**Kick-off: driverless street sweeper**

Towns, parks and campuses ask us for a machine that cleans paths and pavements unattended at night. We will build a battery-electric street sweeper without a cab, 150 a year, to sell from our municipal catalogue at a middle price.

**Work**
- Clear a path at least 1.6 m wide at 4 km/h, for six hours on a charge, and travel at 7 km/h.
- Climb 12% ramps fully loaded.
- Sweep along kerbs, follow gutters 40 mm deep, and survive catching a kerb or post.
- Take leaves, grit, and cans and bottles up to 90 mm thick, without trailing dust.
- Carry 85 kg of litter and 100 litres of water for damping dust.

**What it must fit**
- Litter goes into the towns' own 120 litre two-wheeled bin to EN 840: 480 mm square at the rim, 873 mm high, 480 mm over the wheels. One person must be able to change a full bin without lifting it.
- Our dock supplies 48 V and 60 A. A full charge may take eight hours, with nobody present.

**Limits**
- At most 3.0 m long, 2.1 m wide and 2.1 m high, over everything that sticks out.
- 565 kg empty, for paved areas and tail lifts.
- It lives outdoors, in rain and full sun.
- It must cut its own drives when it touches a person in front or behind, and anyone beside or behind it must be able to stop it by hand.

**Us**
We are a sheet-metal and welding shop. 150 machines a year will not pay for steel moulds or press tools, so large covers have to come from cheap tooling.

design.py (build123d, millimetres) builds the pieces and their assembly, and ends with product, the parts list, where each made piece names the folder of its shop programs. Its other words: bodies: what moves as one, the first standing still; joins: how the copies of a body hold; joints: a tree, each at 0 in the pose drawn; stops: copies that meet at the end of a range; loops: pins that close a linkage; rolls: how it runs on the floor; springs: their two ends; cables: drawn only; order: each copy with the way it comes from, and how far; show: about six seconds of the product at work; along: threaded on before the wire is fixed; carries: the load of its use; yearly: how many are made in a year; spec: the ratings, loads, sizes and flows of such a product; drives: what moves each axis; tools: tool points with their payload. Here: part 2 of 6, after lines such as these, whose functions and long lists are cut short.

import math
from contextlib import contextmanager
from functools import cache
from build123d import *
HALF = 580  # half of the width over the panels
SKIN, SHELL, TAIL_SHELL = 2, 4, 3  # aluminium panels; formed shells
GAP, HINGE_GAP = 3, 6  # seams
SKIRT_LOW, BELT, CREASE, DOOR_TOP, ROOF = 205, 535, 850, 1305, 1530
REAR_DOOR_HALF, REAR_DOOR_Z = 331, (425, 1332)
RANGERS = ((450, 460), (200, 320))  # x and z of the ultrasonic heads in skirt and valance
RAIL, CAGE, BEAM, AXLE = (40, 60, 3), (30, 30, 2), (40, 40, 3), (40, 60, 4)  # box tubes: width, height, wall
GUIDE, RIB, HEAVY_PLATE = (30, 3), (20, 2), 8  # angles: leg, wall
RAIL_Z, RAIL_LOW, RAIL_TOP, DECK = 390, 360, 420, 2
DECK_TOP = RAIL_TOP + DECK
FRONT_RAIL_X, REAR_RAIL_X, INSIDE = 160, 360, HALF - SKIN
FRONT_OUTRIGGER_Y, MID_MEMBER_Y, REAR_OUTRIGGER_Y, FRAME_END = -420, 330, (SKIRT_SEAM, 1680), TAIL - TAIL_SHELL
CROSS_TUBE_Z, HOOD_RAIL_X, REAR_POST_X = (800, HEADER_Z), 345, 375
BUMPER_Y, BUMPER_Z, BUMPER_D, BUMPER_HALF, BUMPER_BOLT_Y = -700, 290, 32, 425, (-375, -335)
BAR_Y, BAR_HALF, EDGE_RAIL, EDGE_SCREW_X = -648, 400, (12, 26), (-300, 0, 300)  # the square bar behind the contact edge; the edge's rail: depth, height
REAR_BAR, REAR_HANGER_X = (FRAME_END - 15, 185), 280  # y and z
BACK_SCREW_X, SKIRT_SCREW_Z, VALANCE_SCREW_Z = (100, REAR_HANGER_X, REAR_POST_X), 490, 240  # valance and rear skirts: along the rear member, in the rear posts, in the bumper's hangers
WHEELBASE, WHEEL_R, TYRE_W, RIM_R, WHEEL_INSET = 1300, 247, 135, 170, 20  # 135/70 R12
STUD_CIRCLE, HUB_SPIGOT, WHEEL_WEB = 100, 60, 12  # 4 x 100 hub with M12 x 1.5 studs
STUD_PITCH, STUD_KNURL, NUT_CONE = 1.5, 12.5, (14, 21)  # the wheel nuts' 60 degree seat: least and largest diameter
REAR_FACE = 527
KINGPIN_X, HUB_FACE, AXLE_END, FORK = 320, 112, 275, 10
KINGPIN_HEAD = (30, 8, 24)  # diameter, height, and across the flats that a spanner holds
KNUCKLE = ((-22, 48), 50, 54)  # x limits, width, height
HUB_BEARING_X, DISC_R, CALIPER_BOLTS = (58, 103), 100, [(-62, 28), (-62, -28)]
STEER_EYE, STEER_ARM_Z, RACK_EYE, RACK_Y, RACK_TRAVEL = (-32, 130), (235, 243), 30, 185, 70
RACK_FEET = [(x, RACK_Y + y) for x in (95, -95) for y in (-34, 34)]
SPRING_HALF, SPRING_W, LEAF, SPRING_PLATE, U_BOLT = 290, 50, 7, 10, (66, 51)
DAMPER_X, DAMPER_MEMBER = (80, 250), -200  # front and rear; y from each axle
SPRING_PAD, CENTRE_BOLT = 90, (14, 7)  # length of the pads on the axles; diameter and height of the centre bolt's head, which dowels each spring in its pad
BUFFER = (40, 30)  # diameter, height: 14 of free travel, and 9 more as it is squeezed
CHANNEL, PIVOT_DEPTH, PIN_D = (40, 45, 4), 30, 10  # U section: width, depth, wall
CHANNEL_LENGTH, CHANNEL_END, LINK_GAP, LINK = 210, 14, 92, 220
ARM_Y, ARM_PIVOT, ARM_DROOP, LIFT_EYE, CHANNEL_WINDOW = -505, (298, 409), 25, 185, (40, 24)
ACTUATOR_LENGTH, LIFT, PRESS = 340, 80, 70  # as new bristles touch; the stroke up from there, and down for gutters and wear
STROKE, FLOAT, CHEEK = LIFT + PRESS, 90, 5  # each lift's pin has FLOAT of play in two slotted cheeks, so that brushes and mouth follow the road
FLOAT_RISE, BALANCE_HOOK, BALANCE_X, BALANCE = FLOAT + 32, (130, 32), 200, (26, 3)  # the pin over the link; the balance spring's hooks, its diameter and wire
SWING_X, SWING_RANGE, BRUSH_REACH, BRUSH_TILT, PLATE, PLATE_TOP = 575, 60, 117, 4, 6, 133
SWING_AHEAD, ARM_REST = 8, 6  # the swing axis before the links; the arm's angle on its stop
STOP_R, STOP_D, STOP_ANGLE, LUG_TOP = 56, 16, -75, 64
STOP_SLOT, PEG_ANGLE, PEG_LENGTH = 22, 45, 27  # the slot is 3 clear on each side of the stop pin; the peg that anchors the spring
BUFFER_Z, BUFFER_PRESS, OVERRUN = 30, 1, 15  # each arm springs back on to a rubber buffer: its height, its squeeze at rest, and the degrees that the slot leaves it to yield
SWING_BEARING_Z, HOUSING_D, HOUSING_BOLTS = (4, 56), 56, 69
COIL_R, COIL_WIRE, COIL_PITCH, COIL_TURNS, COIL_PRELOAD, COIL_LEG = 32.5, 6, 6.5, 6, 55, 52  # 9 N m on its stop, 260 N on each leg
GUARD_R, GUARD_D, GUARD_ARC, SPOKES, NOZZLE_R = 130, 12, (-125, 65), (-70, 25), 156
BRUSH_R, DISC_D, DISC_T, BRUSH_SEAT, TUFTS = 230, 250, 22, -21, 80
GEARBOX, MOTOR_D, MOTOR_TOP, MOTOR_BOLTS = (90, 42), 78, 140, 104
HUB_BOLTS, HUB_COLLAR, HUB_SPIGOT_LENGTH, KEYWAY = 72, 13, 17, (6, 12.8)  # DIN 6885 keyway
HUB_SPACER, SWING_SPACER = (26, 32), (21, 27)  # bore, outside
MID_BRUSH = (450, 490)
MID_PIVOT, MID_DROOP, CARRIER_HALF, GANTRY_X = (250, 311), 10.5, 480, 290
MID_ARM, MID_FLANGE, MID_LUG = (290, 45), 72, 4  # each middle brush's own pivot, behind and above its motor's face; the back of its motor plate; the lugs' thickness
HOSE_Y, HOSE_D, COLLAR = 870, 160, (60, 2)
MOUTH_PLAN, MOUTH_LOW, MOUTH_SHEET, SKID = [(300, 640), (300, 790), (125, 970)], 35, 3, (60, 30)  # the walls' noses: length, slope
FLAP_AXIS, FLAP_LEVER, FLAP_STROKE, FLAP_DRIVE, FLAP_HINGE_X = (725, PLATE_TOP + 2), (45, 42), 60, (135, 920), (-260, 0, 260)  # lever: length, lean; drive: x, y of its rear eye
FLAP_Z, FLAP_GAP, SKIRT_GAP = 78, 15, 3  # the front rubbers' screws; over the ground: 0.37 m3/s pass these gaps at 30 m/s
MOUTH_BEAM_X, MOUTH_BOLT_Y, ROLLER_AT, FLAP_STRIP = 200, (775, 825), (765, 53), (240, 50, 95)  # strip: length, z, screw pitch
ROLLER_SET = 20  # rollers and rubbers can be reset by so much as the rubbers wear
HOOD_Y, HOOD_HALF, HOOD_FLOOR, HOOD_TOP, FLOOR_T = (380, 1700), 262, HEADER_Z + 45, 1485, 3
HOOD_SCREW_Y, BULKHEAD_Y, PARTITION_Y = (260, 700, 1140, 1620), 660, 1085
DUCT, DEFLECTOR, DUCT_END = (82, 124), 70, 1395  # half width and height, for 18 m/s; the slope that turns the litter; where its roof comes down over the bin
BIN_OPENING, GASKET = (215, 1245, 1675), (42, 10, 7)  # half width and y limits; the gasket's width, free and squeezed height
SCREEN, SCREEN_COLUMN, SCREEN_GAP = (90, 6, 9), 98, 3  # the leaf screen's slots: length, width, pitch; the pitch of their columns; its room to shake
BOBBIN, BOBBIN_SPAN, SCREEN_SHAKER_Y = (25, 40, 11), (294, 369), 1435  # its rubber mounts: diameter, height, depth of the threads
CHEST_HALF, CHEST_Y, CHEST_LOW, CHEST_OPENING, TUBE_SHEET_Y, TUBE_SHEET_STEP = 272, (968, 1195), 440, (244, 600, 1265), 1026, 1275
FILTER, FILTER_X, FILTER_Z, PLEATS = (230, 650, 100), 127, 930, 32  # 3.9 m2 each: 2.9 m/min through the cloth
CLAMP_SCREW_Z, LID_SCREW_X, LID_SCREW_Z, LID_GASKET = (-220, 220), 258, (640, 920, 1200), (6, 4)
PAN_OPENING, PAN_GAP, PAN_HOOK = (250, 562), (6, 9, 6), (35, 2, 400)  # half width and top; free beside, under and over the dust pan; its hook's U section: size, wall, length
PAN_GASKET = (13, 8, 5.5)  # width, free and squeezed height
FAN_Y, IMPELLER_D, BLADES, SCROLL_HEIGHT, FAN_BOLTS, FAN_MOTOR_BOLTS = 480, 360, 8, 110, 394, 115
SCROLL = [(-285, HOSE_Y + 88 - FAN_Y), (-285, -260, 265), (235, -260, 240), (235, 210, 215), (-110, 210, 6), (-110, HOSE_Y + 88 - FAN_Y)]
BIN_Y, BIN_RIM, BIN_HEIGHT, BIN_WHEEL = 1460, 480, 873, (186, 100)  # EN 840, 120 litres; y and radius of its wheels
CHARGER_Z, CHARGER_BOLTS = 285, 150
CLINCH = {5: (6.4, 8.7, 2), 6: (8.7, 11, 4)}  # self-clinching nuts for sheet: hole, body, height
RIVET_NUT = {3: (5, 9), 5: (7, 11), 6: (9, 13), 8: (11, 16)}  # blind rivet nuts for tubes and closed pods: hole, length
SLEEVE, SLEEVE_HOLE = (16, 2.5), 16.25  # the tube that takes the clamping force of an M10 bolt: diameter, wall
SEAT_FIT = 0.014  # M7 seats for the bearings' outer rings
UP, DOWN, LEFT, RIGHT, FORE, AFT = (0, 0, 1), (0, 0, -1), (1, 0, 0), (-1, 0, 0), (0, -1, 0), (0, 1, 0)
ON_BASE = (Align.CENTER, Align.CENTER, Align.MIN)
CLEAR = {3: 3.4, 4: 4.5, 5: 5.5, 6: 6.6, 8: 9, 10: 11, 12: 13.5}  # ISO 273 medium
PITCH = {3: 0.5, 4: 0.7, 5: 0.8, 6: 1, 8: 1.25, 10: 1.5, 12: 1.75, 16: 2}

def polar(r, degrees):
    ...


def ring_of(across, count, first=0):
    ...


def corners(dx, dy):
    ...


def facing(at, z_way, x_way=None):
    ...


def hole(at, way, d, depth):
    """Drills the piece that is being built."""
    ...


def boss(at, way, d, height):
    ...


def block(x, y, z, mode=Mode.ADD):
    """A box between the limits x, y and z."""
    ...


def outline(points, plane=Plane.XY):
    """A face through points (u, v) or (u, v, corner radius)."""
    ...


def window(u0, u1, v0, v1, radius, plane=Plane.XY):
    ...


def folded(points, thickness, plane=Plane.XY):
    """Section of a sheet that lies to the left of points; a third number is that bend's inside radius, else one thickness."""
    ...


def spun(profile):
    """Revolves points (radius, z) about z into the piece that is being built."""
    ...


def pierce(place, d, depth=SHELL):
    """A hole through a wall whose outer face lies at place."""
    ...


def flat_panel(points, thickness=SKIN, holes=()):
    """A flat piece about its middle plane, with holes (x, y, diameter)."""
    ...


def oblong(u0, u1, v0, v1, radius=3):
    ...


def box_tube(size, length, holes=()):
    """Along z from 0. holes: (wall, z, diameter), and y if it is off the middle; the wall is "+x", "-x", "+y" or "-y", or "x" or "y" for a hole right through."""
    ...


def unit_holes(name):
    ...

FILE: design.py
def make_rear_valance():
    holes = [(0, CHARGER_Z, 30), *((s * CHARGER_BOLTS / 2, CHARGER_Z, CLEAR[6]) for s in (1, -1)), *((s * RANGERS[1][0], RANGERS[1][1], 20) for s in (1, -1))]
    holes += [(s * x, z, 7.5) for s in (1, -1) for x, z in (*((x, RAIL_Z) for x in BACK_SCREW_X[:2]), (REAR_HANGER_X, VALANCE_SCREW_Z))]
    half = REAR_DOOR_HALF + HINGE_GAP - 2
    return flat_panel(oblong(-half, half, SKIRT_LOW, DECK_TOP), holes=holes)


# ================================================================ bumper
def round_tube(d, wall, length):
    with BuildPart() as tube:
        with BuildSketch():
            Circle(d / 2)
            Circle(d / 2 - wall, mode=Mode.SUBTRACT)
        extrude(amount=length)
    return tube.part


def make_crush_tube():
    return round_tube(*SLEEVE, RAIL[0])


HANGER_GAP = SPRING_W + 10 - 2 * CHANNEL[2] - 0.1


def make_hanger_sleeve():
    return round_tube(*SLEEVE, HANGER_GAP)


def make_edge_rail():
    """Along x; its back lies on z = 0."""
    depth, height = EDGE_RAIL
    with BuildPart() as rail:
        block((-BAR_HALF, BAR_HALF), (-height / 2, height / 2), (0, depth))
        for x in EDGE_SCREW_X:
            hole((x, 0, 0), UP, 6, depth)
    return rail.part


EDGE_REACH = BAR_Y - CAGE[0] / 2 - BUMPER_Y


def make_contact_edge():
    """A hollow rubber bead with a cap at each end; a push anywhere along it opens the stop circuit."""
    with BuildPart() as edge:
        boss((-BUMPER_HALF, 0, EDGE_REACH), LEFT, BUMPER_D, 2 * BUMPER_HALF)
        block((-BAR_HALF, BAR_HALF), (-9, 9), (EDGE_RAIL[0], EDGE_REACH))
        for s in (1, -1):
            with Locations(facing((s * BUMPER_HALF, 0, EDGE_REACH), (s, 0, 0))):
                add(turned([(0, -14), (BUMPER_D / 2 + 1, -14), (BUMPER_D / 2 + 1, 6, 4), (0, 6)]))
        hole((-BUMPER_HALF - 6, 0, EDGE_REACH), LEFT, BUMPER_D - 8, 2 * BUMPER_HALF)
        boss((-BUMPER_HALF - 6, 0, EDGE_REACH), LEFT, BUMPER_D - 8, 12)
    return edge.part


def make_bumper_bar():
    return box_tube(CAGE, 2 * BAR_HALF, [("x", BAR_HALF + x, CLEAR[6]) for x in EDGE_SCREW_X])


def make_bumper_hanger():
    foot = REAR_BAR[1] + CAGE[1] / 2
    return box_tube(CAGE, RAIL_LOW - foot, [("+y", VALANCE_SCREW_Z - foot, RIVET_NUT[6][0])])


def make_bumper_arm():
    rear, knee = BUMPER_BOLT_Y[1] + 16, BUMPER_BOLT_Y[0] - 60
    edge = [(BAR_Y + 15, BUMPER_Z - 14), (BAR_Y + 15, BUMPER_Z + 14), (knee, BUMPER_Z + 45, 30), (knee + 40, RAIL_TOP - 8, 10), (rear, RAIL_TOP - 8, 8), (rear, RAIL_LOW, 20), (knee + 30, BUMPER_Z - 14, 40)]
    return flat_panel(edge, PLATE, [(y, RAIL_Z, CLEAR[10]) for y in BUMPER_BOLT_Y])


# ================================================================ wheels and axles
def turned(profile):
    with BuildPart() as piece:
        spun(profile)
    return piece.part


def ring(bore, outside, length):
    return round_tube(outside, (outside - bore) / 2, length)


RIM_LIP, RIM_BACK, BEAD_R = 38, -78, 152  # from the wheel's seat on the hub; a 12 inch bead seat
CONE_HEIGHT = (NUT_CONE[1] - NUT_CONE[0]) / 2 / math.tan(math.radians(30))


def make_rim():
    """Six looped spokes, each with a slim one inside it."""
    with BuildPart() as rim:
        spun([(0, 38), (26, 37), (33, 33), (70, 33), (BEAD_R - 2, RIM_LIP - 5), (BEAD_R + 6, RIM_LIP), (RIM_R, RIM_LIP + 2), (RIM_R, RIM_LIP - 6), (BEAD_R, RIM_LIP - 8), (BEAD_R, RIM_BACK + 8),
              (RIM_R, RIM_BACK + 6), (RIM_R, RIM_BACK), (BEAD_R - 6, RIM_BACK), (BEAD_R - 6, 18), (84, 18), (68, 0), (HUB_SPIGOT / 2 + 0.1, 0), (HUB_SPIGOT / 2 + 0.1, 10), (24, 33), (0, 34)])
        petal = [(66, 2.5, 1), (144, 2.5, 2), (141, 28, 10), (114, 29, 16)]
        between = [(72, 0, 1), (118, 20, 30), (139, 33, 1.5), (146, 0, 60), (139, -33, 1.5), (118, -20, 30)]
        with BuildSketch(Plane.XY.offset(1)):
            with PolarLocations(0, 6):
                add(outline(petal))
                add(outline([(x, -y, *r) for x, y, *r in petal]))
            with PolarLocations(0, 6, 30):
                add(outline(between))
        extrude(amount=RIM_LIP + 2, mode=Mode.SUBTRACT)
        for x, y in ring_of(STUD_CIRCLE, 4, 45):
            hole((x, y, 0), UP, CLEAR[12], WHEEL_WEB)
            hole((x, y, WHEEL_WEB), UP, 28, RIM_LIP)
            with Locations((x, y, WHEEL_WEB - CONE_HEIGHT)):
                Cone(NUT_CONE[0] / 2, NUT_CONE[1] / 2, CONE_HEIGHT, align=ON_BASE, mode=Mode.SUBTRACT)
    return rim.part


def make_wheel_nut():
    with BuildPart() as cone_nut:
        spun([(0, -CONE_HEIGHT), (NUT_CONE[0] / 2, -CONE_HEIGHT), (NUT_CONE[1] / 2, 0), (NUT_CONE[1] / 2, 2), (0, 2)])
        hexagon(17, 2, 11)
        hole((0, 0, -CONE_HEIGHT), UP, 12, CONE_HEIGHT + 13)
    return cone_nut.part


def make_tyre():
    half, shoulder = TYRE_W / 2, 52
    grooves = [p for z in (-30, 0, 30) for p in ((WHEEL_R, z - 3), (WHEEL_R - 6, z - 2), (WHEEL_R - 6, z + 2), (WHEEL_R, z + 3))]
    bead = RIM_LIP + WHEEL_INSET
    wall = [(BEAD_R, bead - 8), (RIM_R, bead - 6), (RIM_R + 1, bead + 2), (200, half + 1, 60), (WHEEL_R, shoulder + 8, 20)]
    lining = [(WHEEL_R - 14, shoulder - 6), (200, half - 9), (BEAD_R, bead - 20)]
    other = lambda points: [(p[0], -p[1], *p[2:]) for p in points]
    return turned([(r, z - WHEEL_INSET, *rest) for r, z, *rest in other(wall) + grooves + wall[::-1] + lining[::-1] + other(lining)])


SEAT_Z = WHEEL_R + RAIL[1] / 2 + HEAVY_PLATE  # the springs sit on the axles' pads
DAMPER_EYES = Vector(0, -20 - PIVOT_DEPTH, WHEEL_R), Vector(0, DAMPER_MEMBER + 20 + PIVOT_DEPTH, RAIL_Z)  # from the ground under an axle
DRUM = 55
TRACTION_MOTOR = (160, 170, (45, 250))  # y from the axle, diameter, x limits


def make_spring_pad():
    return flat_panel(oblong(-SPRING_W / 2, SPRING_W / 2, -SPRING_PAD / 2, SPRING_PAD / 2), HEAVY_PLATE, [(0, 0, CENTRE_BOLT[0] + 0.4)])


def make_transaxle():
    y, d, (start, end) = TRACTION_MOTOR
    reach = REAR_FACE - DRUM - 1
    with BuildPart() as axle:
        boss((-reach, 0, 0), LEFT, 40, 2 * reach)
        with BuildSketch(Plane.YZ):
            with Locations((y / 2, 0)):
                SlotCenterToCenter(y, 190)
        extrude(amount=start, both=True)  # gear case
        boss((start, y, 0), LEFT, d, end - start)
        for k in range(7):
            boss((start + 20 + 26 * k, y, 0), LEFT, d + 12, 8)  # cooling ribs
        boss((end, y, 0), LEFT, 130, 50)  # brake and encoder
        block((170, 230), (y - 35, y + 35), (60, 112))  # terminal box
        for s in (1, -1):
            with Locations(facing((s * start, 0, 0), (s, 0, 0))):
                Cone(80, 28, 70, align=ON_BASE)
            boss((s * start, 0, 0), (s, 0, 0), 56, DAMPER_X[1] + 20 - start)
            extrude(window(-20, 20, -30, 30, 6, Plane((s * (DAMPER_X[1] - 25), 0, 0), AFT, (s, 0, 0))), amount=REAR_RAIL_X + 75 - DAMPER_X[1])  # spring seat
            with Locations((s * REAR_RAIL_X, 0, SEAT_Z - WHEEL_R - HEAVY_PLATE / 2)):
                add(make_spring_pad())
            boss((s * reach, 0, 0), (-s, 0, 0), 200, 5)  # brake back plate
            block((s * DAMPER_X[1] - 20, s * DAMPER_X[1] + 20), (DAMPER_EYES[0].Y - 15, -15), (-15, 15))
            block((s * DAMPER_X[1] - 16, s * DAMPER_X[1] + 16), (DAMPER_EYES[0].Y - 15, -30), (-15, 15), Mode.SUBTRACT)
            hole((s * DAMPER_X[1] - 20, DAMPER_EYES[0].Y, 0), LEFT, PIN_D, 40)
            hole((s * reach, 0, 0), (-s, 0, 0), 24.1, reach - 60)
            hole((s * 100, 0, 0), (-s, 0, 0), 40.2, 20.2)
    return axle.part


STUD_LENGTH = 28


def make_half_shaft():  # with its brake drum and studs
    with BuildPart() as shaft:
        inner = 99.9 - REAR_FACE
        spun([(0, inner - 20), (20, inner - 20), (20, inner), (12, inner), (12, -10), (86, -10), (86, -DRUM), (94, -DRUM), (94, -4), (90, 0), (HUB_SPIGOT / 2, 0), (HUB_SPIGOT / 2, 5), (HUB_SPIGOT / 2 - 1, 6), (0, 6)])
        for x, y in ring_of(STUD_CIRCLE, 4, 45):
            boss((x, y, 0), UP, 12, STUD_LENGTH)
    return shaft.part


def make_leaf_spring():  # three leaves, an eye in front and a slipper behind
    eye, slipper = RAIL_LOW - PIVOT_DEPTH - SEAT_Z, RAIL_LOW - CHANNEL[2] - SEAT_Z
    fore, aft = (eye - 6 - 3 * LEAF) / (SPRING_HALF - 50), (slipper - 3 * LEAF) / (SPRING_HALF - 70)
    top = [(-SPRING_HALF, eye - 6), (-50, 3 * LEAF), (50, 3 * LEAF), (SPRING_HALF - 20, slipper), (SPRING_HALF + 30, slipper)]
    under = lambda y, leaves: (y, 3 * LEAF + (abs(y) - 50) * (fore if y < 0 else aft) - leaves * LEAF)
    steps = [(SPRING_HALF + 30, slipper - LEAF), (SPRING_HALF - 20, slipper - LEAF), under(210, 1), under(210, 2), under(130, 2), under(130, 3), (50, 0), (-50, 0),
             under(-130, 3), under(-130, 2), under(-210, 2), under(-210, 1), under(-SPRING_HALF, 1)]
    with BuildPart() as spring:
        extrude(outline(top + steps, Plane.YZ), amount=SPRING_W / 2, both=True)
        boss((-SPRING_W / 2, -SPRING_HALF, eye), LEFT, 30, SPRING_W)
        hole((-SPRING_W / 2, -SPRING_HALF, eye), LEFT, SLEEVE[0] + 0.1, SPRING_W)
        r, head = CENTRE_BOLT[0] / 2, CENTRE_BOLT[1]
        spun([(0, -head), (r - 1, -head), (r, 1 - head), (r, 0), (4, 0), (4, 3 * LEAF + 9), (0, 3 * LEAF + 9)])  # M8 centre bolt and its nut
        hexagon(HEX[8][0], 3 * LEAF, HEX[8][2])
    return spring.part


def make_spring_plate():
    return flat_panel(oblong(-48, 48, -40, 40, 8), SPRING_PLATE, [(0, 0, CENTRE_BOLT[0] + 2), *((x, y, CLEAR[10]) for x, y in corners(*U_BOLT))])


U_BOLT_LENGTH = 115


def make_u_bolt():
    half = U_BOLT[1] / 2
    with BuildPart() as bolt:
        with BuildLine(Plane.YZ):
            FilletPolyline((half, U_BOLT_LENGTH), (half, -5), (-half, -5), (-half, U_BOLT_LENGTH), radius=10)
        with BuildSketch(Plane.XY.offset(U_BOLT_LENGTH)), Locations((0, half)):
            Circle(5)
        sweep()
    return bolt.part


def make_bump_stop():
    r, height = BUFFER[0] / 2, BUFFER[1]
    return turned([(0, -13), (4, -13), (4, 0), (r, 0), (r, 4), (r - 5, height, 5), (0, height)])


def eye_end(z, way, width=31.4):
    """A bushed eye on the x axis at z that fills a clevis."""
    boss((-width / 2, 0, z), LEFT, 26, width)
    boss((0, 0, z), way, 18, 24)
    hole((-16, 0, z), LEFT, PIN_D, 32)


def make_damper():
    length = (DAMPER_EYES[1] - DAMPER_EYES[0]).length
    with BuildPart() as damper:
        spun([(0, 24), (9, 24), (15, 34), (15, 95), (18, 95), (18, length - 44), (9, length - 34), (9, length - 24), (0, length - 24)])
        eye_end(0, UP)
        eye_end(length, DOWN)
    return damper.part


# ================================================================ front axle and steering
def make_axle_beam():
    return box_tube(AXLE, 2 * AXLE_END)


def make_fork_plate():
    with BuildPart() as plate:
        extrude(outline([(-105, -15, 4), (-50, -22), (22, -22, 21), (22, 22, 21), (-50, 22), (-105, 15, 4)]), amount=FORK / 2, both=True)
        hole((0, 0, -FORK), UP, 20, 2 * FORK)
    return plate.part


def make_rack_tray():
    return flat_panel([(-112, -12, 5), (112, -12, 5), (112, RACK_Y + 50, 10), (-112, RACK_Y + 50, 10)], PLATE, [(0, 85, 80), *((x, y, CLEAR[8]) for x, y in RACK_FEET)])


KINGPIN_GRIP = RAIL[1] + 2 * FORK


def make_kingpin():
    (d, height, flats), end = KINGPIN_HEAD, -KINGPIN_GRIP - 26
    with BuildPart() as pin:
        spun([(0, height), (d / 2 - 1, height), (d / 2, height - 1), (d / 2, 0), (9.98, 0), (9.98, 0.6 - KINGPIN_GRIP), (9.48, 0.1 - KINGPIN_GRIP), (8, 0.1 - KINGPIN_GRIP), (8, end + 1.5), (6.5, end), (0, end)])
        for s in (1, -1):
            block((s * flats / 2, s * d), (-d, d), (0, height), Mode.SUBTRACT)
    return pin.part


SPINDLE_ROOT = 28


def make_knuckle():
    (inner, outer), width, height = KNUCKLE
    with BuildPart() as knuckle:
        block((inner, outer), (-width / 2, width / 2), (-height / 2, height / 2))
        hole((0, 0, -height / 2), UP, 25, height)
        hole((outer, 0, 0), RIGHT, 25, outer - SPINDLE_ROOT + 1)
        with Locations(facing((SPINDLE_ROOT - 1, 0, 0), RIGHT)):
            Cone(12.5, 0, 12.5 / math.tan(math.radians(59)), align=ON_BASE, mode=Mode.SUBTRACT)
    return knuckle.part


HUB_END = HUB_BEARING_X[1] + 15


def make_spindle():
    """Along z, measured from the kingpin; seats for two 6205 bearings."""
    root, face, seat, end = SPINDLE_ROOT, KNUCKLE[0][1], HUB_BEARING_X[0], HUB_END + 27
    return turned([(0, root), (11.45, root), (12.45, root + 1), (12.45, face), (16.5, face), (16.5, seat), (12.5, seat), (12.5, HUB_END - 2), (11.5, HUB_END - 1), (8, HUB_END - 1), (8, end - 1.5), (6.5, end), (0, end)])


def make_steering_arm():
    x, y = STEER_EYE
    edge = [(-13, KNUCKLE[1] / 2), (44, KNUCKLE[1] / 2), (x + 17, y + 16, 14), (x - 19, y + 16, 14)]
    return flat_panel(edge, STEER_ARM_Z[1] - STEER_ARM_Z[0], [(x, y, 10.2)])


def make_caliper_bracket():
    root = -KNUCKLE[1] / 2
    return flat_panel([(root, -22), (root, 22), (-52, 42, 10), (-76, 42, 12), (-76, -42, 12), (-52, -42, 10)], HEAVY_PLATE, [(y, z, CLEAR[8]) for y, z in CALIPER_BOLTS])


DISC_T_FRONT, HUB_FLANGE = 4, 10
DISC_X = HUB_FACE - HUB_FLANGE - DISC_T_FRONT


def make_caliper():
    with BuildPart() as caliper:
        face = KNUCKLE[0][1]
        extrude(window(-120, -48, -40, 40, 12, Plane.YZ.offset(face)), amount=22)
        extrude(window(-122, -78, -38, 38, 14, Plane.YZ.offset(face + 22)), amount=HUB_FACE + 8 - face - 22)
        hole((DISC_X - 0.5, 0, 0), LEFT, 2 * DISC_R + 6, DISC_T_FRONT + 1)
        for y, z in CALIPER_BOLTS:
            hole((face, y, z), LEFT, 8, 16)
    return caliper.part


def make_front_hub():
    start, flange, seat = HUB_BEARING_X[0], HUB_FACE - HUB_FLANGE, (52 - SEAT_FIT) / 2
    with BuildPart() as hub:
        spun([(26.5, start), (32, start), (33, start + 1), (33, flange), (65, flange), (65, HUB_FACE), (HUB_SPIGOT / 2, HUB_FACE), (HUB_SPIGOT / 2, HUB_END - 1), (HUB_SPIGOT / 2 - 1, HUB_END),
              (26.5, HUB_END), (seat, HUB_END - 0.5), (seat, HUB_BEARING_X[1]), (23, HUB_BEARING_X[1]), (23, start + 15), (seat, start + 15), (seat, start + 0.5)])
        for x, y in ring_of(STUD_CIRCLE, 4, 45):
            hole((x, y, flange), UP, STUD_KNURL, HUB_FLANGE)
    return hub.part


def make_brake_disc():
    with BuildPart() as disc:
        boss((0, 0, 0), UP, 2 * DISC_R, DISC_T_FRONT)
        for x, y, d in [(0, 0, 66.4), *((*at, STUD_KNURL + 0.5) for at in ring_of(STUD_CIRCLE, 4, 45)), *((*at, 8) for at in ring_of(172, 12))]:
            hole((x, y, 0), UP, d, DISC_T_FRONT)
    return disc.part


STUD_GRIP = DISC_T_FRONT + HUB_FLANGE


def make_wheel_stud():
    r, end = STUD_KNURL / 2 + 0.02, -STUD_GRIP - STUD_LENGTH
    return turned([(0, 5), (9, 5), (10, 4), (10, 0), (r, 0), (r, 1 - STUD_GRIP), (6, 0.5 - STUD_GRIP), (6, end), (0, end)])


def make_hub_washer():
    return ring(17, 33, PLATE)


def make_hub_spacer():
    return ring(*HUB_SPACER, HUB_BEARING_X[1] - HUB_BEARING_X[0] - 15)


RACK_Z, RACK_SLIDER, RACK_FOOT, TRAY_TOP = sum(STEER_ARM_Z) / 2, 46, 14, WHEEL_R - RAIL[1] / 2


def make_steering_unit():
    """Rack housing with a slot for the centre take-off, worm stage, motor and angle sensor; its origin is on the rack's axis."""
    reach, base = RACK_TRAVEL + RACK_SLIDER, TRAY_TOP - RACK_Z
    with BuildPart() as unit:
        boss((-reach - 8, 0, 0), LEFT, 40, 2 * reach + 16)
        for x in (RACK_FEET[0][0], RACK_FEET[-1][0]):
            block((x - 12, x + 12), (-45, 45), (base, base + RACK_FOOT))
        boss((-40, 18, base + 4), UP, 44, 70)  # pinion
        boss((-40, 18, 40), UP, 96, 36)  # worm wheel
        boss((-40, 18, 76), UP, 40, 14)  # angle sensor
        boss((-60, 60, 58), LEFT, 34, 60)
        boss((0, 60, 58), LEFT, 76, 115)  # motor
        hole((-reach, 0, 0), LEFT, 26.1, 2 * reach)
        block((-reach, reach), (-25, 0), (-4.1, 4.1), Mode.SUBTRACT)
        for x, y in RACK_FEET:
            hole((x, y - RACK_Y, base), UP, 8, RACK_FOOT)
    return unit.part


def make_rack():
    eye = STEER_EYE[1] - RACK_Y
    with BuildPart() as rack:
        boss((-RACK_SLIDER, 0, 0), LEFT, 26, 2 * RACK_SLIDER)
        extrude(outline([(-RACK_SLIDER, 0), (-RACK_SLIDER, eye - 14, 12), (RACK_SLIDER, eye - 14, 12), (RACK_SLIDER, 0)]), amount=4, both=True)
        for s in (1, -1):
            hole((s * RACK_EYE, eye, -4), UP, 10.2, 8)
    return rack.part


TIE_ROD, BALL_Z = KINGPIN_X + STEER_EYE[0] - RACK_EYE, 17


def make_tie_rod():
    with BuildPart() as rod:
        boss((0, 0, 0), LEFT, 13, TIE_ROD)
        for x in (0, TIE_ROD):
            boss((x, 0, -10), UP, 28, 21)
            boss((x - 48 if x else 12, 0, 0), LEFT, 18, 36)
            with Locations((x, 0, 0)):
                Sphere(8.04, mode=Mode.SUBTRACT)
            hole((x, 0, 0), DOWN, 12, 10)
    return rod.part


def make_ball_stud():
    with BuildPart() as stud:
        spun([(0, -BALL_Z - 21), (5, -BALL_Z - 21), (5, -BALL_Z), (9, -BALL_Z), (9, 4 - BALL_Z), (5, 5 - BALL_Z), (5, 0), (0, 0)])
        Sphere(8)
    return stud.part


# ================================================================ brush linkages
def make_link():
    with BuildPart() as link:
        with Locations(facing((-15, 0, 0), LEFT, AFT)):
            add(box_tube(CAGE, LINK + 30))
        for x in (0, LINK):
            hole((x, 0, -15), UP, 16, 30)
    return link.part


BORE_Z = 44  # where the actuator's piston ends its way in


def make_actuator():  # along z from its rear eye
    with BuildPart() as case:
        extrude(window(-28, 28, -28, 88, 26, Plane.XY.offset(22)), amount=48)
        boss((0, 0, 70), UP, 44, 160)
        boss((0, 58, 70), UP, 52, 110)
        eye_end(0, UP)
        hole((0, 0, BORE_Z), UP, 30.1, STROKE + 16)
        hole((0, 0, BORE_Z), UP, 22.1, 200)
    return case.part


def make_actuator_rod():
    with BuildPart() as rod:
        boss((0, 0, BORE_Z + LIFT), UP, 30, 16)
        boss((0, 0, BORE_Z + LIFT), UP, 22, ACTUATOR_LENGTH - BORE_Z - LIFT - 22)
        eye_end(ACTUATOR_LENGTH, DOWN, CAGE[0] - 0.6)
    return rod.part


def on_link(along, off):
    """A point of the left upper link as x and z: so far along it, and so far above its middle line."""
    run, fall = polar(1, ARM_DROOP)
    return Vector(ARM_PIVOT[0] + along * run + off * fall, ARM_PIVOT[1] - along * fall + off * run)


FLOAT_EYE, STUB_LOW = on_link(LIFT_EYE, 0) + (0, FLOAT_RISE), CROSS_TUBE_Z[0] + CAGE[1] / 2
BALANCE_EYES = on_link(*BALANCE_HOOK), Vector(BALANCE_X, STUB_LOW - PIVOT_DEPTH)


def make_float_cheek():  # about the lift's pin; it is lapped on the upper link
    hook = BALANCE_EYES[0] - FLOAT_EYE
    with BuildPart() as cheek:
        with BuildSketch():
            add(outline([(16, 16, 12), (16, 22 - FLOAT_RISE, 6), (-8, 4 - FLOAT_RISE, 3), (-56, 26 - FLOAT_RISE, 3), (-56, 62 - FLOAT_RISE, 12), (-16, 16, 12)]))
            with Locations((0, -FLOAT / 2)):
                SlotOverall(FLOAT + PIN_D, PIN_D + 0.3, rotation=90, mode=Mode.SUBTRACT)
        extrude(amount=CHEEK / 2, both=True)
        hole((hook.X, hook.Y, -CHEEK), UP, PIN_D + 0.2, 2 * CHEEK)
    return cheek.part


def make_balance_spring():  # from pin to pin along z, its coils as a plain tube
    (d, gauge), length = BALANCE, (BALANCE_EYES[1] - BALANCE_EYES[0]).length
    centre = d / 2 - gauge - PIN_D / 2
    with BuildPart() as spring:
        with Locations((0, 0, centre + d / 2 - gauge)):
            add(round_tube(d, gauge, length - 2 * centre - d + 2 * gauge))
        for z, way in ((centre, 1), (length - centre, -1)):
            boss((-gauge / 2, 0, z), LEFT, d, gauge)
            block((-gauge / 2, gauge / 2), (gauge / 2 - d / 2, d / 2 - gauge / 2), (z + way * (d / 2 - gauge), z + way * d / 2))
            hole((-gauge, 0, z), LEFT, d - 2 * gauge, 2 * gauge)
    return spring.part


LUG_ROOT = ARM_PIVOT[0] + polar(LINK, ARM_DROOP)[0] + PIVOT_DEPTH - SWING_X  # the channel's back, from the swing axis
CARRIER_Y = MID_MEMBER_Y + 20 + 2 * PIVOT_DEPTH + polar(LINK, MID_DROOP)[0] + BEAM[0] / 2

def make_swing_lug():
    """The slot's rear end stops the pin, and the buffer catches it before the front end; the peg stands on the same circle."""
    short = math.degrees((STOP_SLOT - STOP_D - 0.2) / 2 / STOP_R)
    with BuildPart() as lug:
        with BuildSketch():
            add(outline([(LUG_ROOT, SWING_AHEAD - 16), (-27, -90, 6), (74, -74, 74), (74, 26, 60), (42, 60, 20), (4, 43, 20), (-34, 43, 14), (LUG_ROOT, SWING_AHEAD + 20)]))
            SlotArc(Edge.make_circle(STOP_R, start_angle=STOP_ANGLE - OVERRUN + short, end_angle=STOP_ANGLE + SWING_RANGE - short), STOP_SLOT, mode=Mode.SUBTRACT)
        extrude(amount=HEAVY_PLATE / 2, both=True)
        for x, y, d in [(0, 0, HOUSING_D + 0.3), (*polar(STOP_R, PEG_ANGLE), STOP_D + 0.2), *((*at, 6) for at in ring_of(HOUSING_BOLTS, 3))]:
            hole((x, y, -PLATE), UP, d, 2 * PLATE)
    return lug.part


BUFFER_SEAT = Rot(0, 0, STOP_ANGLE) * facing((STOP_R, BUFFER_PRESS - BUFFER[1] - STOP_D / 2, BUFFER_Z), AFT, RIGHT)  # square to the stop pin's way


def make_buffer_tab():  # it hangs under the swing lug, and is tapped M8 for the buffer's stud
    half, top = BUFFER[0] / 2, LUG_TOP - HEAVY_PLATE - BUFFER_Z
    return flat_panel([(-half, top), (-half, -half, 16), (half, -half, 16), (half, top)], HEAVY_PLATE, [(0, 0, 8)])


def make_spring_peg():  # plug welded from above, so that no bead lies where the spring's leg bears
    with BuildPart() as peg:
        boss((0, 0, LUG_TOP - 1), DOWN, STOP_D, PEG_LENGTH)
    return peg.part


SWING_TOP = SWING_BEARING_Z[1] + 14


def make_swing_housing():  # seats for two 6204 bearings
    low, high, r, seat = SWING_BEARING_Z[0], SWING_TOP, HOUSING_D / 2, (47 - SEAT_FIT) / 2
    with BuildPart() as housing:
        spun([(24, low), (r - 1, low), (r, low + 1), (r, LUG_TOP), (41, LUG_TOP), (41, high), (24, high), (seat, high - 0.5), (seat, high - 14), (20.5, high - 14), (20.5, low + 14), (seat, low + 14), (seat, low + 0.5)])
        for x, y in ring_of(HOUSING_BOLTS, 3):
            hole((x, y, LUG_TOP), UP, CLEAR[6], high - LUG_TOP)
    return housing.part


END_TAP = 18


def make_swing_shaft():
    low, high, seat = 0.5 - PLATE, SWING_TOP - 0.5, SWING_BEARING_Z[0]
    with BuildPart() as shaft:
        spun([(0, low), (7.48, low), (7.98, low + 0.5), (7.98, 0), (14, 0), (14, seat), (10, seat), (10, high - 1), (9, high), (0, high)])
        for z, way in ((low, UP), (high, DOWN)):
            blind_thread((0, 0, z), way, 8, END_TAP)
    return shaft.part


def blind_thread(at, way, d, depth):
    """A tapped hole with the tap drill's run-out and point."""
    core, deeper = round(d - PITCH[d], 1), depth + 2 * PITCH[d]
    hole(at, way, d, depth)
    hole(at, way, core, deeper)
    with Locations(facing(Vector(at) + Vector(way) * deeper, way)):
        Cone(core / 2, 0, core / 2 / math.tan(math.radians(59)), align=ON_BASE, mode=Mode.SUBTRACT)


def make_swing_spacer():
    return ring(*SWING_SPACER, SWING_BEARING_Z[1] - SWING_BEARING_Z[0] - 14)


def make_angle_sensor():
    with BuildPart() as sensor:
        spun([(17, 0), (41, 0), (41, 4), (22, 4), (22, 16, 2), (0, 16), (0, 12), (17, 12)])
        for x, y in ring_of(HOUSING_BOLTS, 3):
            hole((x, y, 0), UP, CLEAR[6], 4)
    return sensor.part


def motor_holes(x):
    return [(x, 0, 46), *((x + u, v, 6) for u, v in ring_of(MOTOR_BOLTS, 4, 45))]


NOZZLE_AT = (BRUSH_REACH + polar(NOZZLE_R, SPOKES[0])[0], polar(NOZZLE_R, SPOKES[0])[1])


def make_swing_arm():
    far = BRUSH_REACH + 50
    with BuildPart() as arm:
        with BuildSketch():
            add(outline([(-24, -18, 14), (-8, -72, 10), (32, -72, 10), (62, -50, 10), (far, -50, 12), (far, 50, 12), (64, 50, 12), (-24, 20, 14)]))
            for angle, reach in zip(SPOKES, (NOZZLE_R + 11, GUARD_R + 10)):
                with Locations(Pos(BRUSH_REACH, 0) * Rot(0, 0, angle) * Pos(reach / 2, 0)):
                    SlotOverall(reach, 20)
        extrude(amount=PLATE / 2, both=True)
        for x, y, d in [(0, 0, 16), (*polar(STOP_R, STOP_ANGLE - ARM_REST), STOP_D + 0.2), (*NOZZLE_AT, 8), *motor_holes(BRUSH_REACH)]:
            hole((x, y, -PLATE), UP, d, 2 * PLATE)
    return arm.part


def make_stop_pin():
    with BuildPart() as pin:
        boss((0, 0, 1 - PLATE), UP, STOP_D, LUG_TOP + PLATE + 1)
    return pin.part


def make_guard():
    with BuildPart() as guard:
        with BuildSketch(Plane.XZ), Locations((GUARD_R, 0)):
            Circle(GUARD_D / 2)
        revolve(axis=Axis.Z, revolution_arc=GUARD_ARC[1] - GUARD_ARC[0])
    return guard.part


LEG_LEAD = math.degrees(math.acos((COIL_R + COIL_WIRE / 2 + STOP_D / 2) / STOP_R))  # each leg bears on its pin 35 from the coil, and runs 17 past it
COIL_LEGS = (PEG_ANGLE + LEG_LEAD, STOP_ANGLE + 360 - LEG_LEAD)  # where the upper and the lower leg leave the coil
COIL_ANGLE, COIL_TOP = 360 * COIL_TURNS + COIL_LEGS[1] - COIL_LEGS[0], 51


def coil_path(side):
    """From the leg on the peg, down round the housing, to the leg on the stop pin; the right one is its mirror image in y."""
    points = [Vector(*polar(COIL_R, side * (COIL_LEGS[0] + COIL_ANGLE * k / 96)), COIL_TOP - COIL_PITCH * COIL_ANGLE / 360 * k / 96) for k in range(97)]
    ways = [Vector(-side * p.Y, side * p.X, -COIL_PITCH / (2 * math.pi) * (0 < k < 96)).normalized() for k, p in enumerate(points)]
    return points, ways, points[0] - ways[0] * COIL_LEG, points[-1] + ways[-1] * COIL_LEG


def arm_spring(side):
    points, ways, start, end = coil_path(side)
    with BuildPart() as spring:
        with BuildLine():
            Line(start, points[0])
            for k in range(0, 96, 8):
                Spline(points[k:k + 9], tangents=ways[k:k + 9])
            Line(points[-1], end)
        with BuildSketch(Plane(start, z_dir=ways[0])):
            Circle(COIL_WIRE / 2)
        sweep()
    return spring.part


def make_left_arm_spring():
    return arm_spring(1)


def make_right_arm_spring():
    return arm_spring(-1)


def make_nozzle():
    return turned([(0, -16), (3, -16), (4, -13), (4, 0), (7.5, 0), (7.5, 8), (4.5, 10), (4.5, 20), (0, 20)])


def make_gear_motor():
    side, height = GEARBOX
    with BuildPart() as motor:
        extrude(window(-side / 2, side / 2, -side / 2, side / 2, 9), amount=height)
        spun([(0, height), (MOTOR_D / 2, height), (MOTOR_D / 2, MOTOR_TOP - 16), (MOTOR_D / 2 - 1, MOTOR_TOP - 15), (MOTOR_D / 2, MOTOR_TOP - 14), (MOTOR_D / 2, MOTOR_TOP, 3), (0, MOTOR_TOP)])
        boss((0, 0, 0), DOWN, 45.7, 3)
        shaft_room(-3)
        for x, y in ring_of(MOTOR_BOLTS, 4, 45):
            hole((x, y, 0), UP, CLEAR[6], height)
    return motor.part


def shaft_room(face):
    hole((0, 0, face), UP, 25.1, 36 - face)
    hole((0, 0, 11.9), UP, 40.2, 12.2)


def keyed_shaft(shoulder):
    """20 mm with a DIN 6885 key of 6 mm and an M8 end thread."""
    end = shoulder - HUB_COLLAR - HUB_SPIGOT_LENGTH + 0.5
    with BuildPart() as shaft:
        spun([(0, end), (9.5, end), (9.99, end + 0.5), (9.99, shoulder), (12.5, shoulder), (12.5, 12), (20, 12), (20, 24), (12.5, 24), (12.5, 35), (0, 35)])
        block((7, 12.5), (-2.99, 2.99), (end + 2, shoulder - 2))
        hole((0, 0, end), UP, 8, END_TAP)
    return shaft.part


def make_brush_shaft():
    return keyed_shaft(BRUSH_SEAT + HUB_COLLAR)


def make_drive_hub():  # for each brush, and for the impeller
    low, high = -HUB_SPIGOT_LENGTH, HUB_COLLAR
    with BuildPart() as hub:
        spun([(10, low), (19, low), (20, low + 1), (20, 0), (46, 0), (46, 8), (20, 8), (20, high), (10, high)])
        block((0, KEYWAY[1]), (-KEYWAY[0] / 2, KEYWAY[0] / 2), (low, high), Mode.SUBTRACT)
        for x, y in ring_of(HUB_BOLTS, 4, 45):
            hole((x, y, 0), UP, 8, 8)
    return hub.part


def make_brush_disc():
    with BuildPart() as disc:
        spun([(20.2, -DISC_T), (DISC_D / 2, -DISC_T), (DISC_D / 2 - 9, 0, 4), (20.2, 0)])
        for x, y in ring_of(HUB_BOLTS, 4, 45):
            hole((x, y, 0), DOWN, CLEAR[8], DISC_T)
    return disc.part


def make_bristles():  # the tufts as one fluted cone
    def tufted(r, z):
        return Face(Wire.make_polygon([(*polar(r * (1 if k % 2 else 0.972), 180 * k / TUFTS), z) for k in range(2 * TUFTS)]))
    ground = -PLATE_TOP - BRUSH_SEAT
    with BuildPart() as bristles:
        loft([tufted(DISC_D / 2, -DISC_T), tufted(BRUSH_R, ground)], ruled=True)
        with Locations((0, 0, ground)):
            Cone(BRUSH_R - 70, 75, -DISC_T - ground, align=ON_BASE, mode=Mode.SUBTRACT)
    return bristles.part


def make_carrier_tube():
    return box_tube(BEAM, 2 * CARRIER_HALF)


def make_mouth_beam():
    start = CARRIER_Y + BEAM[0] / 2
    return box_tube(BEAM, round(MOUTH_BOLT_Y[1] + 25 - start), [("y", y - start, SLEEVE_HOLE) for y in MOUTH_BOLT_Y])


def make_motor_plate():  # its flange is welded to the end of the brush arm
    with BuildPart() as plate:
        extrude(folded([(-50, -PLATE), (MID_FLANGE, -PLATE, 1.5 * PLATE), (MID_FLANGE, MID_ARM[1] + 21)], PLATE, Plane.YZ), amount=48, both=True)
        fillet(plate.edges().filter_by(Axis.Z).group_by(Axis.Y)[0], 10)
        fillet(plate.edges().filter_by(Axis.Y).group_by(Axis.Z)[-1], 20)
        for x, y, d in motor_holes(0):
            hole((x, y, 0), DOWN, d, PLATE)
    return plate.part


def make_brush_arm():  # along z from the motor plate; it leaves 35 N of the brush's weight on the bristles
    return box_tube(CAGE, MID_ARM[0] - MID_FLANGE + 15, [("x", MID_ARM[0] - MID_FLANGE, 16)])


def leaning(x, y):
    """Every brush leans forward, so that it sweeps with its front edge."""
    return Pos(x, y, PLATE_TOP + polar(BRUSH_R, BRUSH_TILT)[1]) * Rot(BRUSH_TILT, 0, 0)


MID_HINGE, CARRIER_TOP = (leaning(0, MID_BRUSH[1]) * Pos(0, *MID_ARM)).position, PLATE_TOP + BEAM[1]
MID_KEEPER = Vector(0, CARRIER_Y, MID_HINGE.Z + (CAGE[1] + PIN_D) / 2)  # the pin that stops the arm when the brush lies flat, its front edge 36 up


def middle_sag():
    """Degrees that a brush arm sinks until it lies on the carrier tube's corner: 52 at the brush's front edge."""
    radius = 2 * BEAM[2]
    span = MID_HINGE - (0, CARRIER_Y - BEAM[0] / 2 + radius, CARRIER_TOP - radius)
    return round(math.degrees(math.atan2(span.Z, span.Y) - math.asin((CAGE[1] / 2 + radius) / span.length)) - BRUSH_TILT, 2)


def make_brush_lug():  # it sits on the carrier tube's top rear corner, its origin
    (y, z), (keeper_y, keeper_z) = ((at.Y - CARRIER_Y - BEAM[0] / 2, at.Z - CARRIER_TOP) for at in (MID_HINGE, MID_KEEPER))
    edge = [(0, 0), (-34, 0), (-34, 78, 12), (125, 55, 12), (125, 28, 12), (8, -30, 3), (0, -30)]
    return flat_panel(edge, MID_LUG, [(y, z, PIN_D + 0.2), (keeper_y, keeper_z, PIN_D + 0.2), (40, 30, 44)])


FLOAT_PIN = FLOAT + 15  # above the carrier tube, while the carrier hangs on it
GANTRY_LOW = PLATE_TOP + BEAM[1] + FLOAT_PIN + ACTUATOR_LENGTH + PIVOT_DEPTH


def make_lift_cheek():
    with BuildPart() as cheek:
        with BuildSketch():
            add(outline([(-16, 0), (16, 0), (16, FLOAT_PIN + 16, 12), (-16, FLOAT_PIN + 16, 12)]))
            with Locations((0, FLOAT_PIN - FLOAT / 2)):
                SlotOverall(FLOAT + PIN_D, PIN_D + 0.3, rotation=90, mode=Mode.SUBTRACT)
        extrude(amount=CHEEK / 2, both=True)
    return cheek.part


def make_gantry_post():
    return box_tube(CAGE, GANTRY_LOW - DECK_TOP)


def make_gantry_beam():
    return box_tube(CAGE, 2 * GANTRY_X + 30)


# ================================================================ suction mouth
MOUTH_LINE = MOUTH_PLAN + [(-x, y) for x, y in MOUTH_PLAN[::-1]]  # the wall's inside
FLAP_SCREWS = (-FLAP_STRIP[2], 0, FLAP_STRIP[2])


def mouth_faces():
    """The outside of the three walls that carry a skirt, z pointing out and y up."""
    places = []
    for a, b in zip(MOUTH_LINE[1:4], MOUTH_LINE[2:5]):
        way = (Vector(b) - Vector(a)).normalized()
        out = Vector(way.Y, -way.X)
        places.append(facing((Vector(a) + Vector(b)) / 2 + out * MOUTH_SHEET + (0, 0, FLAP_STRIP[1]), out, way))
    return places


BLADE_Y = FLAP_AXIS[0] + 3  # the front face of the litter flap's blade
FLAP_PLACES = [facing((s * MOUTH_PLAN[0][0] / 2, BLADE_Y + SKIN, FLAP_Z), AFT, RIGHT) for s in (1, -1)]
FLAP_TIP = Vector(*FLAP_AXIS) + Vector(*polar(FLAP_LEVER[0], 90 + FLAP_LEVER[1]))  # y and z of the lever's pin
FLAP_EYES = Vector(*FLAP_DRIVE, FLAP_TIP.Y), Vector(FLAP_DRIVE[0], FLAP_TIP.X, FLAP_TIP.Y)
FLAP_ROD, FLAP_CHEEK = FLAP_DRIVE[1] - FLAP_TIP.X, 4


def make_mouth_top():
    edge = [(x, max(y, BLADE_Y + 1), MOUTH_SHEET) for x, y in MOUTH_LINE]
    return flat_panel(edge, SKIN, [(0, HOSE_Y, HOSE_D + 0.4), *((s * MOUTH_BEAM_X, y, CLEAR[10]) for s in (1, -1) for y in MOUTH_BOLT_Y)])


def make_flap_blade():
    """The litter flap swings forward and up, and leaves 105 mm for cans and bottles when the cameras see them."""
    half = MOUTH_PLAN[0][0]
    return flat_panel(oblong(2 - half, half - 2, FLAP_Z - 10, PLATE_TOP - SKIN - 0.5), SKIN, [(s * half / 2 + u, FLAP_Z, CLINCH[5][0]) for s in (1, -1) for u in FLAP_SCREWS])


def make_flap_lever():
    y, z = FLAP_TIP.X, FLAP_TIP.Y
    edge = [(BLADE_Y, FLAP_Z + 15), (BLADE_Y, PLATE_TOP - 6), (y + 9, z + 16, 10), (y - 17, z + 8, 10), (BLADE_Y - 14, FLAP_Z + 15, 3)]
    return flat_panel(edge, FLAP_CHEEK, [(y, z, PIN_D + 0.2)])


def make_flap_lug():
    rise = FLAP_TIP.Y - PLATE_TOP
    return flat_panel([(-15, -rise), (15, -rise), (15, 15, 12), (-15, 15, 12)], FLAP_CHEEK, [(0, 0, PIN_D + 0.2)])


def make_flap_hinge():
    """About the x axis; this leaf lies on the mouth's top."""
    with BuildPart() as hinge:
        block((-30, 30), (5, 28), (-2, 0))
        for x in (-30, 15):
            boss((x, 0, 0), LEFT, 6, 15)
            block((x, x + 15), (0, 5), (-2, 0))
        boss((-15, 0, 0), LEFT, 3, 30)
    return hinge.part


def make_flap_leaf():
    with BuildPart() as leaf:
        block((-30, 30), (1, 3), (-30, -6))
        block((-14.9, 14.9), (1, 3), (-6, 0))
        boss((-14.9, 0, 0), LEFT, 6, 29.8)
        hole((-15, 0, 0), LEFT, 3.06, 30)
    return leaf.part


def make_flap_actuator():  # along z from its rear eye
    with BuildPart() as case:
        extrude(window(-17, 17, -17, 52, 16, Plane.XY.offset(22)), amount=26)
        boss((0, 0, 48), UP, 28, 90)
        boss((0, 35, 48), UP, 32, 60)
        eye_end(0, UP)
        hole((0, 0, 52), UP, 20.1, FLAP_STROKE + 12)
        hole((0, 0, 52), UP, 16.1, 90)
    return case.part


def make_flap_rod():
    with BuildPart() as rod:
        boss((0, 0, 52 + FLAP_STROKE), UP, 20, 12)
        boss((0, 0, 52 + FLAP_STROKE), UP, 16, FLAP_ROD - FLAP_STROKE - 74)
        eye_end(FLAP_ROD, DOWN)
    return rod.part


def make_mouth_wall():
    with BuildPart() as wall:
        extrude(folded(MOUTH_LINE[::-1], MOUTH_SHEET, Plane.XY.offset(MOUTH_LOW)), amount=PLATE_TOP - MOUTH_LOW)
        with BuildSketch(Plane.YZ), Locations((ROLLER_AT[0], ROLLER_AT[1] + ROLLER_SET / 2)):
            SlotCenterToCenter(ROLLER_SET, CLEAR[10], rotation=90)  # the rollers set the mouth's height
        extrude(amount=HALF, both=True, mode=Mode.SUBTRACT)
        tip, (run, slope) = MOUTH_PLAN[0][1], SKID
        toe = MOUTH_LOW + run * math.tan(math.radians(slope))
        for corner in ([(tip, MOUTH_LOW), (tip + run, MOUTH_LOW), (tip, toe)], [(tip, PLATE_TOP), (tip + run, PLATE_TOP), (tip, toe + 25)]):  # skids that ride up a step
            extrude(outline(corner, Plane.YZ), amount=HALF, both=True, mode=Mode.SUBTRACT)
        for place in mouth_faces():
            for u in FLAP_SCREWS:
                pierce(place * Pos(u, 0), CLINCH[5][0], MOUTH_SHEET)
    return wall.part


RUBBER = 4


def rubber_strip(length, drop):
    """Hangs by drop below its screws; its slots let it be set with the rollers."""
    r = CLEAR[5] / 2
    with BuildPart() as strip:
        with BuildSketch():
            add(window(-length / 2, length / 2, -drop, 11, 2))
            for u in FLAP_SCREWS:
                add(window(u - r, u + r, -ROLLER_SET - r, r, 2.5), mode=Mode.SUBTRACT)
        extrude(amount=RUBBER / 2, both=True)
    return strip.part


def make_mouth_skirt():
    return rubber_strip(FLAP_STRIP[0], FLAP_STRIP[1] - SKIRT_GAP)


def make_mouth_flap():
    return rubber_strip(MOUTH_PLAN[0][0] - 4, FLAP_Z - FLAP_GAP)


def make_clamp_strip():
    return flat_panel(oblong(-FLAP_STRIP[0] / 2, FLAP_STRIP[0] / 2, -11, 11), SKIN, [(u, 0, CLEAR[5]) for u in FLAP_SCREWS])


ROLLER_W = 40


def make_roller():
    return turned([(9.05, 5), (50, 5, 5), (50, ROLLER_W - 5, 5), (9.05, ROLLER_W - 5)])


def make_roller_sleeve():
    return turned([(5.15, 0), (13, 0), (13, 4.9), (9, 4.9), (9, ROLLER_W - 4.9), (13, ROLLER_W - 4.9), (13, ROLLER_W), (5.15, ROLLER_W)])


def make_collar():
    return round_tube(HOSE_D, COLLAR[1], COLLAR[0])


HOSE_Z, CUFF = (PLATE_TOP + 14, HOOD_FLOOR - 14), 44


def hose_folds(length, ribs):
    return [(HOSE_D / 2 + 3 + 5 * (k % 2), k * length / (2 * ribs)) for k in range(2 * ribs + 1)]


def make_hose():
    r, length = HOSE_D / 2, HOSE_Z[1] - HOSE_Z[0] - 2 * CUFF
    return turned([(r, 0), *hose_folds(length, 35), (r, length)])


def make_hose_cuff():
    return ring(HOSE_D - 1, HOSE_D + 6, CUFF)


def make_hose_clamp():
    with BuildPart() as clamp:
        add(ring(HOSE_D + 6, HOSE_D + 8, 12))
        block((HOSE_D / 2 + 3.5, HOSE_D / 2 + 14), (-14, 14), (0, 12))
    return clamp.part


# ================================================================ bin hood, filters and fan
# The litter flies along a tunnel into the front of the bin. The air rises into the leaf screen, runs forward and down into the chest, through the filters and up to the fan.
# When the fan's current shows that the flow has fallen, the controller pauses the fan and runs both shakers: leaves drop into the bin, dust into the pan.
HOOD_LOW, HOOD_IN = HOOD_FLOOR + FLOOR_T, HOOD_HALF - SKIN
HOOD_HEIGHT, DUCT_FRONT, DUCT_OUT = HOOD_TOP - SKIN - HOOD_LOW, HOSE_Y - HOSE_D / 2 - 8, DUCT[0] + SKIN


def make_hood_floor():
    half, front, rear = BIN_OPENING
    holes = [(0, HOSE_Y, HOSE_D + 0.4), (0, FAN_Y, HOSE_D + 0.4), *((s * HOOD_RAIL_X, y, 6.6) for s in (1, -1) for y in HOOD_SCREW_Y)]
    with BuildPart() as floor:
        add(flat_panel(oblong(-HOOD_RAIL_X - 14, HOOD_RAIL_X + 14, FAN_Y + SCROLL[1][1] - 8, HOOD_Y[1] + 20, 6), FLOOR_T, holes))
        with BuildSketch():
            add(window(-half, half, front, rear, 4))
            for s in (1, -1):
                for y0, y1 in ((CHEST_Y[0] + 8, PARTITION_Y - 8), (PARTITION_Y + 8, CHEST_Y[1] - 8)):  # out of the chest, and into it
                    add(window(s * (DUCT_OUT + 8), s * (HOOD_IN - 6), y0, y1, 10))
        extrude(amount=FLOOR_T, both=True, mode=Mode.SUBTRACT)
    return floor.part


def make_hood_collar():
    return round_tube(HOSE_D, COLLAR[1], COLLAR[0])


SCREEN_TOP, SCREEN_HALF = HOOD_TOP - SKIN - BOBBIN[1], BIN_OPENING[0] - SCREEN_GAP
BOBBINS, HOOD_WAY = [(x, BIN_Y + y) for x, y in corners(*BOBBIN_SPAN)], (SCREEN_SHAKER_Y + 105, SCREEN_TOP + 16, 12)  # y, z and diameter of the shaker's cable way


def make_hood_cover():
    with BuildPart() as cover:
        section = folded([(HOOD_HALF, HOOD_LOW), (HOOD_HALF, HOOD_TOP), (-HOOD_HALF, HOOD_TOP), (-HOOD_HALF, HOOD_LOW)], SKIN, Plane.XZ.offset(-HOOD_Y[0]))
        extrude(section, amount=HOOD_Y[0] - HOOD_Y[1])
        hole((HOOD_HALF, *HOOD_WAY[:2]), RIGHT, HOOD_WAY[2], SKIN)
        for x, y in BOBBINS:
            hole((x, y, HOOD_TOP), DOWN, 8, SKIN)
    return cover.part


def make_leaf_screen():
    """A slotted cage over the whole mouth of the bin, astride the tunnel's end; z = 0 is its top. With the drawer out, four star screws free it downward."""
    (length, width, pitch), half, depth = SCREEN, SCREEN_HALF, SCREEN_TOP - HOOD_FLOOR
    flat, notch, shaker = half - 2 * SKIN, DUCT_OUT + SCREEN_GAP, SCREEN_SHAKER_Y - BIN_Y
    rows = [pitch * k for k in range(-((flat - pitch) // pitch), flat // pitch)]
    on_a_pad = lambda x, y: abs(abs(y) - BOBBIN_SPAN[1] / 2) < BOBBIN[0] / 2 + width if abs(x) > notch else y < shaker + 4 * pitch
    with BuildPart() as cage:
        for plane in (Plane.XZ, Plane.YZ):
            extrude(folded([(half, -depth), (half, 0), (-half, 0), (-half, -depth)], SKIN, plane), amount=flat, both=True)
        block((-notch, notch), (-half, DUCT_END + 2 * SKIN + SCREEN_GAP - BIN_Y), (-depth, 0), Mode.SUBTRACT)
        with BuildSketch(), Locations(*[(x, y) for x in (k * SCREEN_COLUMN / 2 for k in (-3, -1, 1, 3)) for y in rows if not on_a_pad(x, y)]):
            Rectangle(length, width)
        extrude(amount=-SKIN, mode=Mode.SUBTRACT)
        for wall, plain in ((Plane.YZ.offset(half), 0), (Plane.YZ.offset(-half), 0), (Plane.XZ.offset(-half), 0), (Plane.XZ.offset(half), notch + pitch)):
            with BuildSketch(wall), Locations(*[(u, length / 2 + width - depth) for u in rows if abs(u) >= plain]):
                Rectangle(width, length)
            extrude(amount=SKIN, both=True, mode=Mode.SUBTRACT)
        for x, y, d in [(x, y - BIN_Y, CLEAR[6]) for x, y in BOBBINS] + [(x, shaker + y, CLINCH[5][0]) for x, y in unit_holes("Screen shaker")]:
            hole((x, y, 0), DOWN, d, SKIN)
    return cage.part


def make_rubber_mount():
    d, height, depth = BOBBIN
    return turned([(0, depth), (3, depth), (3, 0), (d / 2, 0), (d / 2, height), (3, height), (3, height - depth), (0, height - depth)])


HOOD_SECTION = [(-HOOD_IN, 0), (HOOD_IN, 0), (HOOD_IN, HOOD_HEIGHT, SKIN), (-HOOD_IN, HOOD_HEIGHT, SKIN)]


def make_hood_end():
    return flat_panel(HOOD_SECTION)


def make_hood_bulkhead():
    """Keeps cover and floor apart against the fan's suction."""
    with BuildPart() as bulkhead:
        add(flat_panel(HOOD_SECTION))
        with BuildSketch(), Locations((0, HOOD_HEIGHT / 2)), GridLocations(170, 0, 3, 1):
            RectangleRounded(150, HOOD_HEIGHT - 40, 20)
        extrude(amount=SKIN, both=True, mode=Mode.SUBTRACT)
    return bulkhead.part


def make_partition():
    """Parts the clean air from the dusty, astride the tunnel."""
    top = DUCT[1] + SKIN
    return flat_panel([HOOD_SECTION[0], (-DUCT_OUT, 0), (-DUCT_OUT, top), (DUCT_OUT, top), (DUCT_OUT, 0), *HOOD_SECTION[1:]])


DUCT_LINE = [(DUCT_END, DUCT[1] - DEFLECTOR - 20), (DUCT_END, DUCT[1] - DEFLECTOR), (DUCT_END - DEFLECTOR, DUCT[1]), (DUCT_FRONT + DEFLECTOR, DUCT[1]), (DUCT_FRONT, DUCT[1] - DEFLECTOR), (DUCT_FRONT, 0)]


def make_duct_side():
    return flat_panel(oblong(DUCT_FRONT - 8, DUCT_END + SKIN, 0, DUCT[1] + SKIN, 0))


def make_duct_end():
    return flat_panel(oblong(-DUCT_OUT, DUCT_OUT, 0, DUCT[1] + SKIN, 0))


def make_deflector():
    with BuildPart() as deflector:
        extrude(folded(DUCT_LINE[::-1], SKIN, Plane.YZ), amount=DUCT[0], both=True)
    return deflector.part


def make_wear_liner():  # where the grit strikes
    return flat_panel(oblong(6 - DUCT[0], DUCT[0] - 6, -44, 44), RUBBER)


CHEST_IN, CHEST_SOLE, CHEST_REAR = CHEST_HALF - SKIN, CHEST_LOW + SKIN, CHEST_Y[1] - FLOOR_T
CHEST_WAY = (CHEST_Y[1] - 32, FILTER_Z - 90, 12)  # y, z and diameter of the shaker's cable way
LID_SCREWS = [(s * LID_SCREW_X, z) for s in (1, -1) for z in LID_SCREW_Z]


def make_chest_shell():
    with BuildPart() as shell:
        section = folded([(-CHEST_HALF, CHEST_REAR), (-CHEST_HALF, CHEST_Y[0]), (CHEST_HALF, CHEST_Y[0]), (CHEST_HALF, CHEST_REAR)], SKIN, Plane.XY.offset(CHEST_SOLE))
        extrude(section, amount=HOOD_FLOOR - CHEST_SOLE)
        hole((CHEST_HALF, *CHEST_WAY[:2]), RIGHT, CHEST_WAY[2], SKIN)
    return shell.part


def make_chest_floor():
    return flat_panel(oblong(-CHEST_HALF, CHEST_HALF, CHEST_Y[0], CHEST_REAR, 0))


def chest_frame(edge, thickness, d):
    half, low, high = CHEST_OPENING
    with BuildPart() as frame:
        add(flat_panel(edge, thickness, [(*at, d) for at in LID_SCREWS]))
        extrude(window(-half, half, low, high, 6), amount=thickness, both=True, mode=Mode.SUBTRACT)
    return frame.part


PAN_WINDOW = (-PAN_OPENING[0], PAN_OPENING[0], CHEST_SOLE, PAN_OPENING[1], 4)
PAN_HALF, PAN_LOW, PAN_TOP, PAN_Y = PAN_OPENING[0] - PAN_GAP[0], CHEST_SOLE + PAN_GAP[1], PAN_OPENING[1] - PAN_GAP[2], (TUBE_SHEET_Y + 4, CHEST_Y[1] + PAN_GASKET[2])
PAN_EDGE = (CHEST_SOLE - PAN_GASKET[0], PAN_OPENING[1] + PAN_GASKET[0])
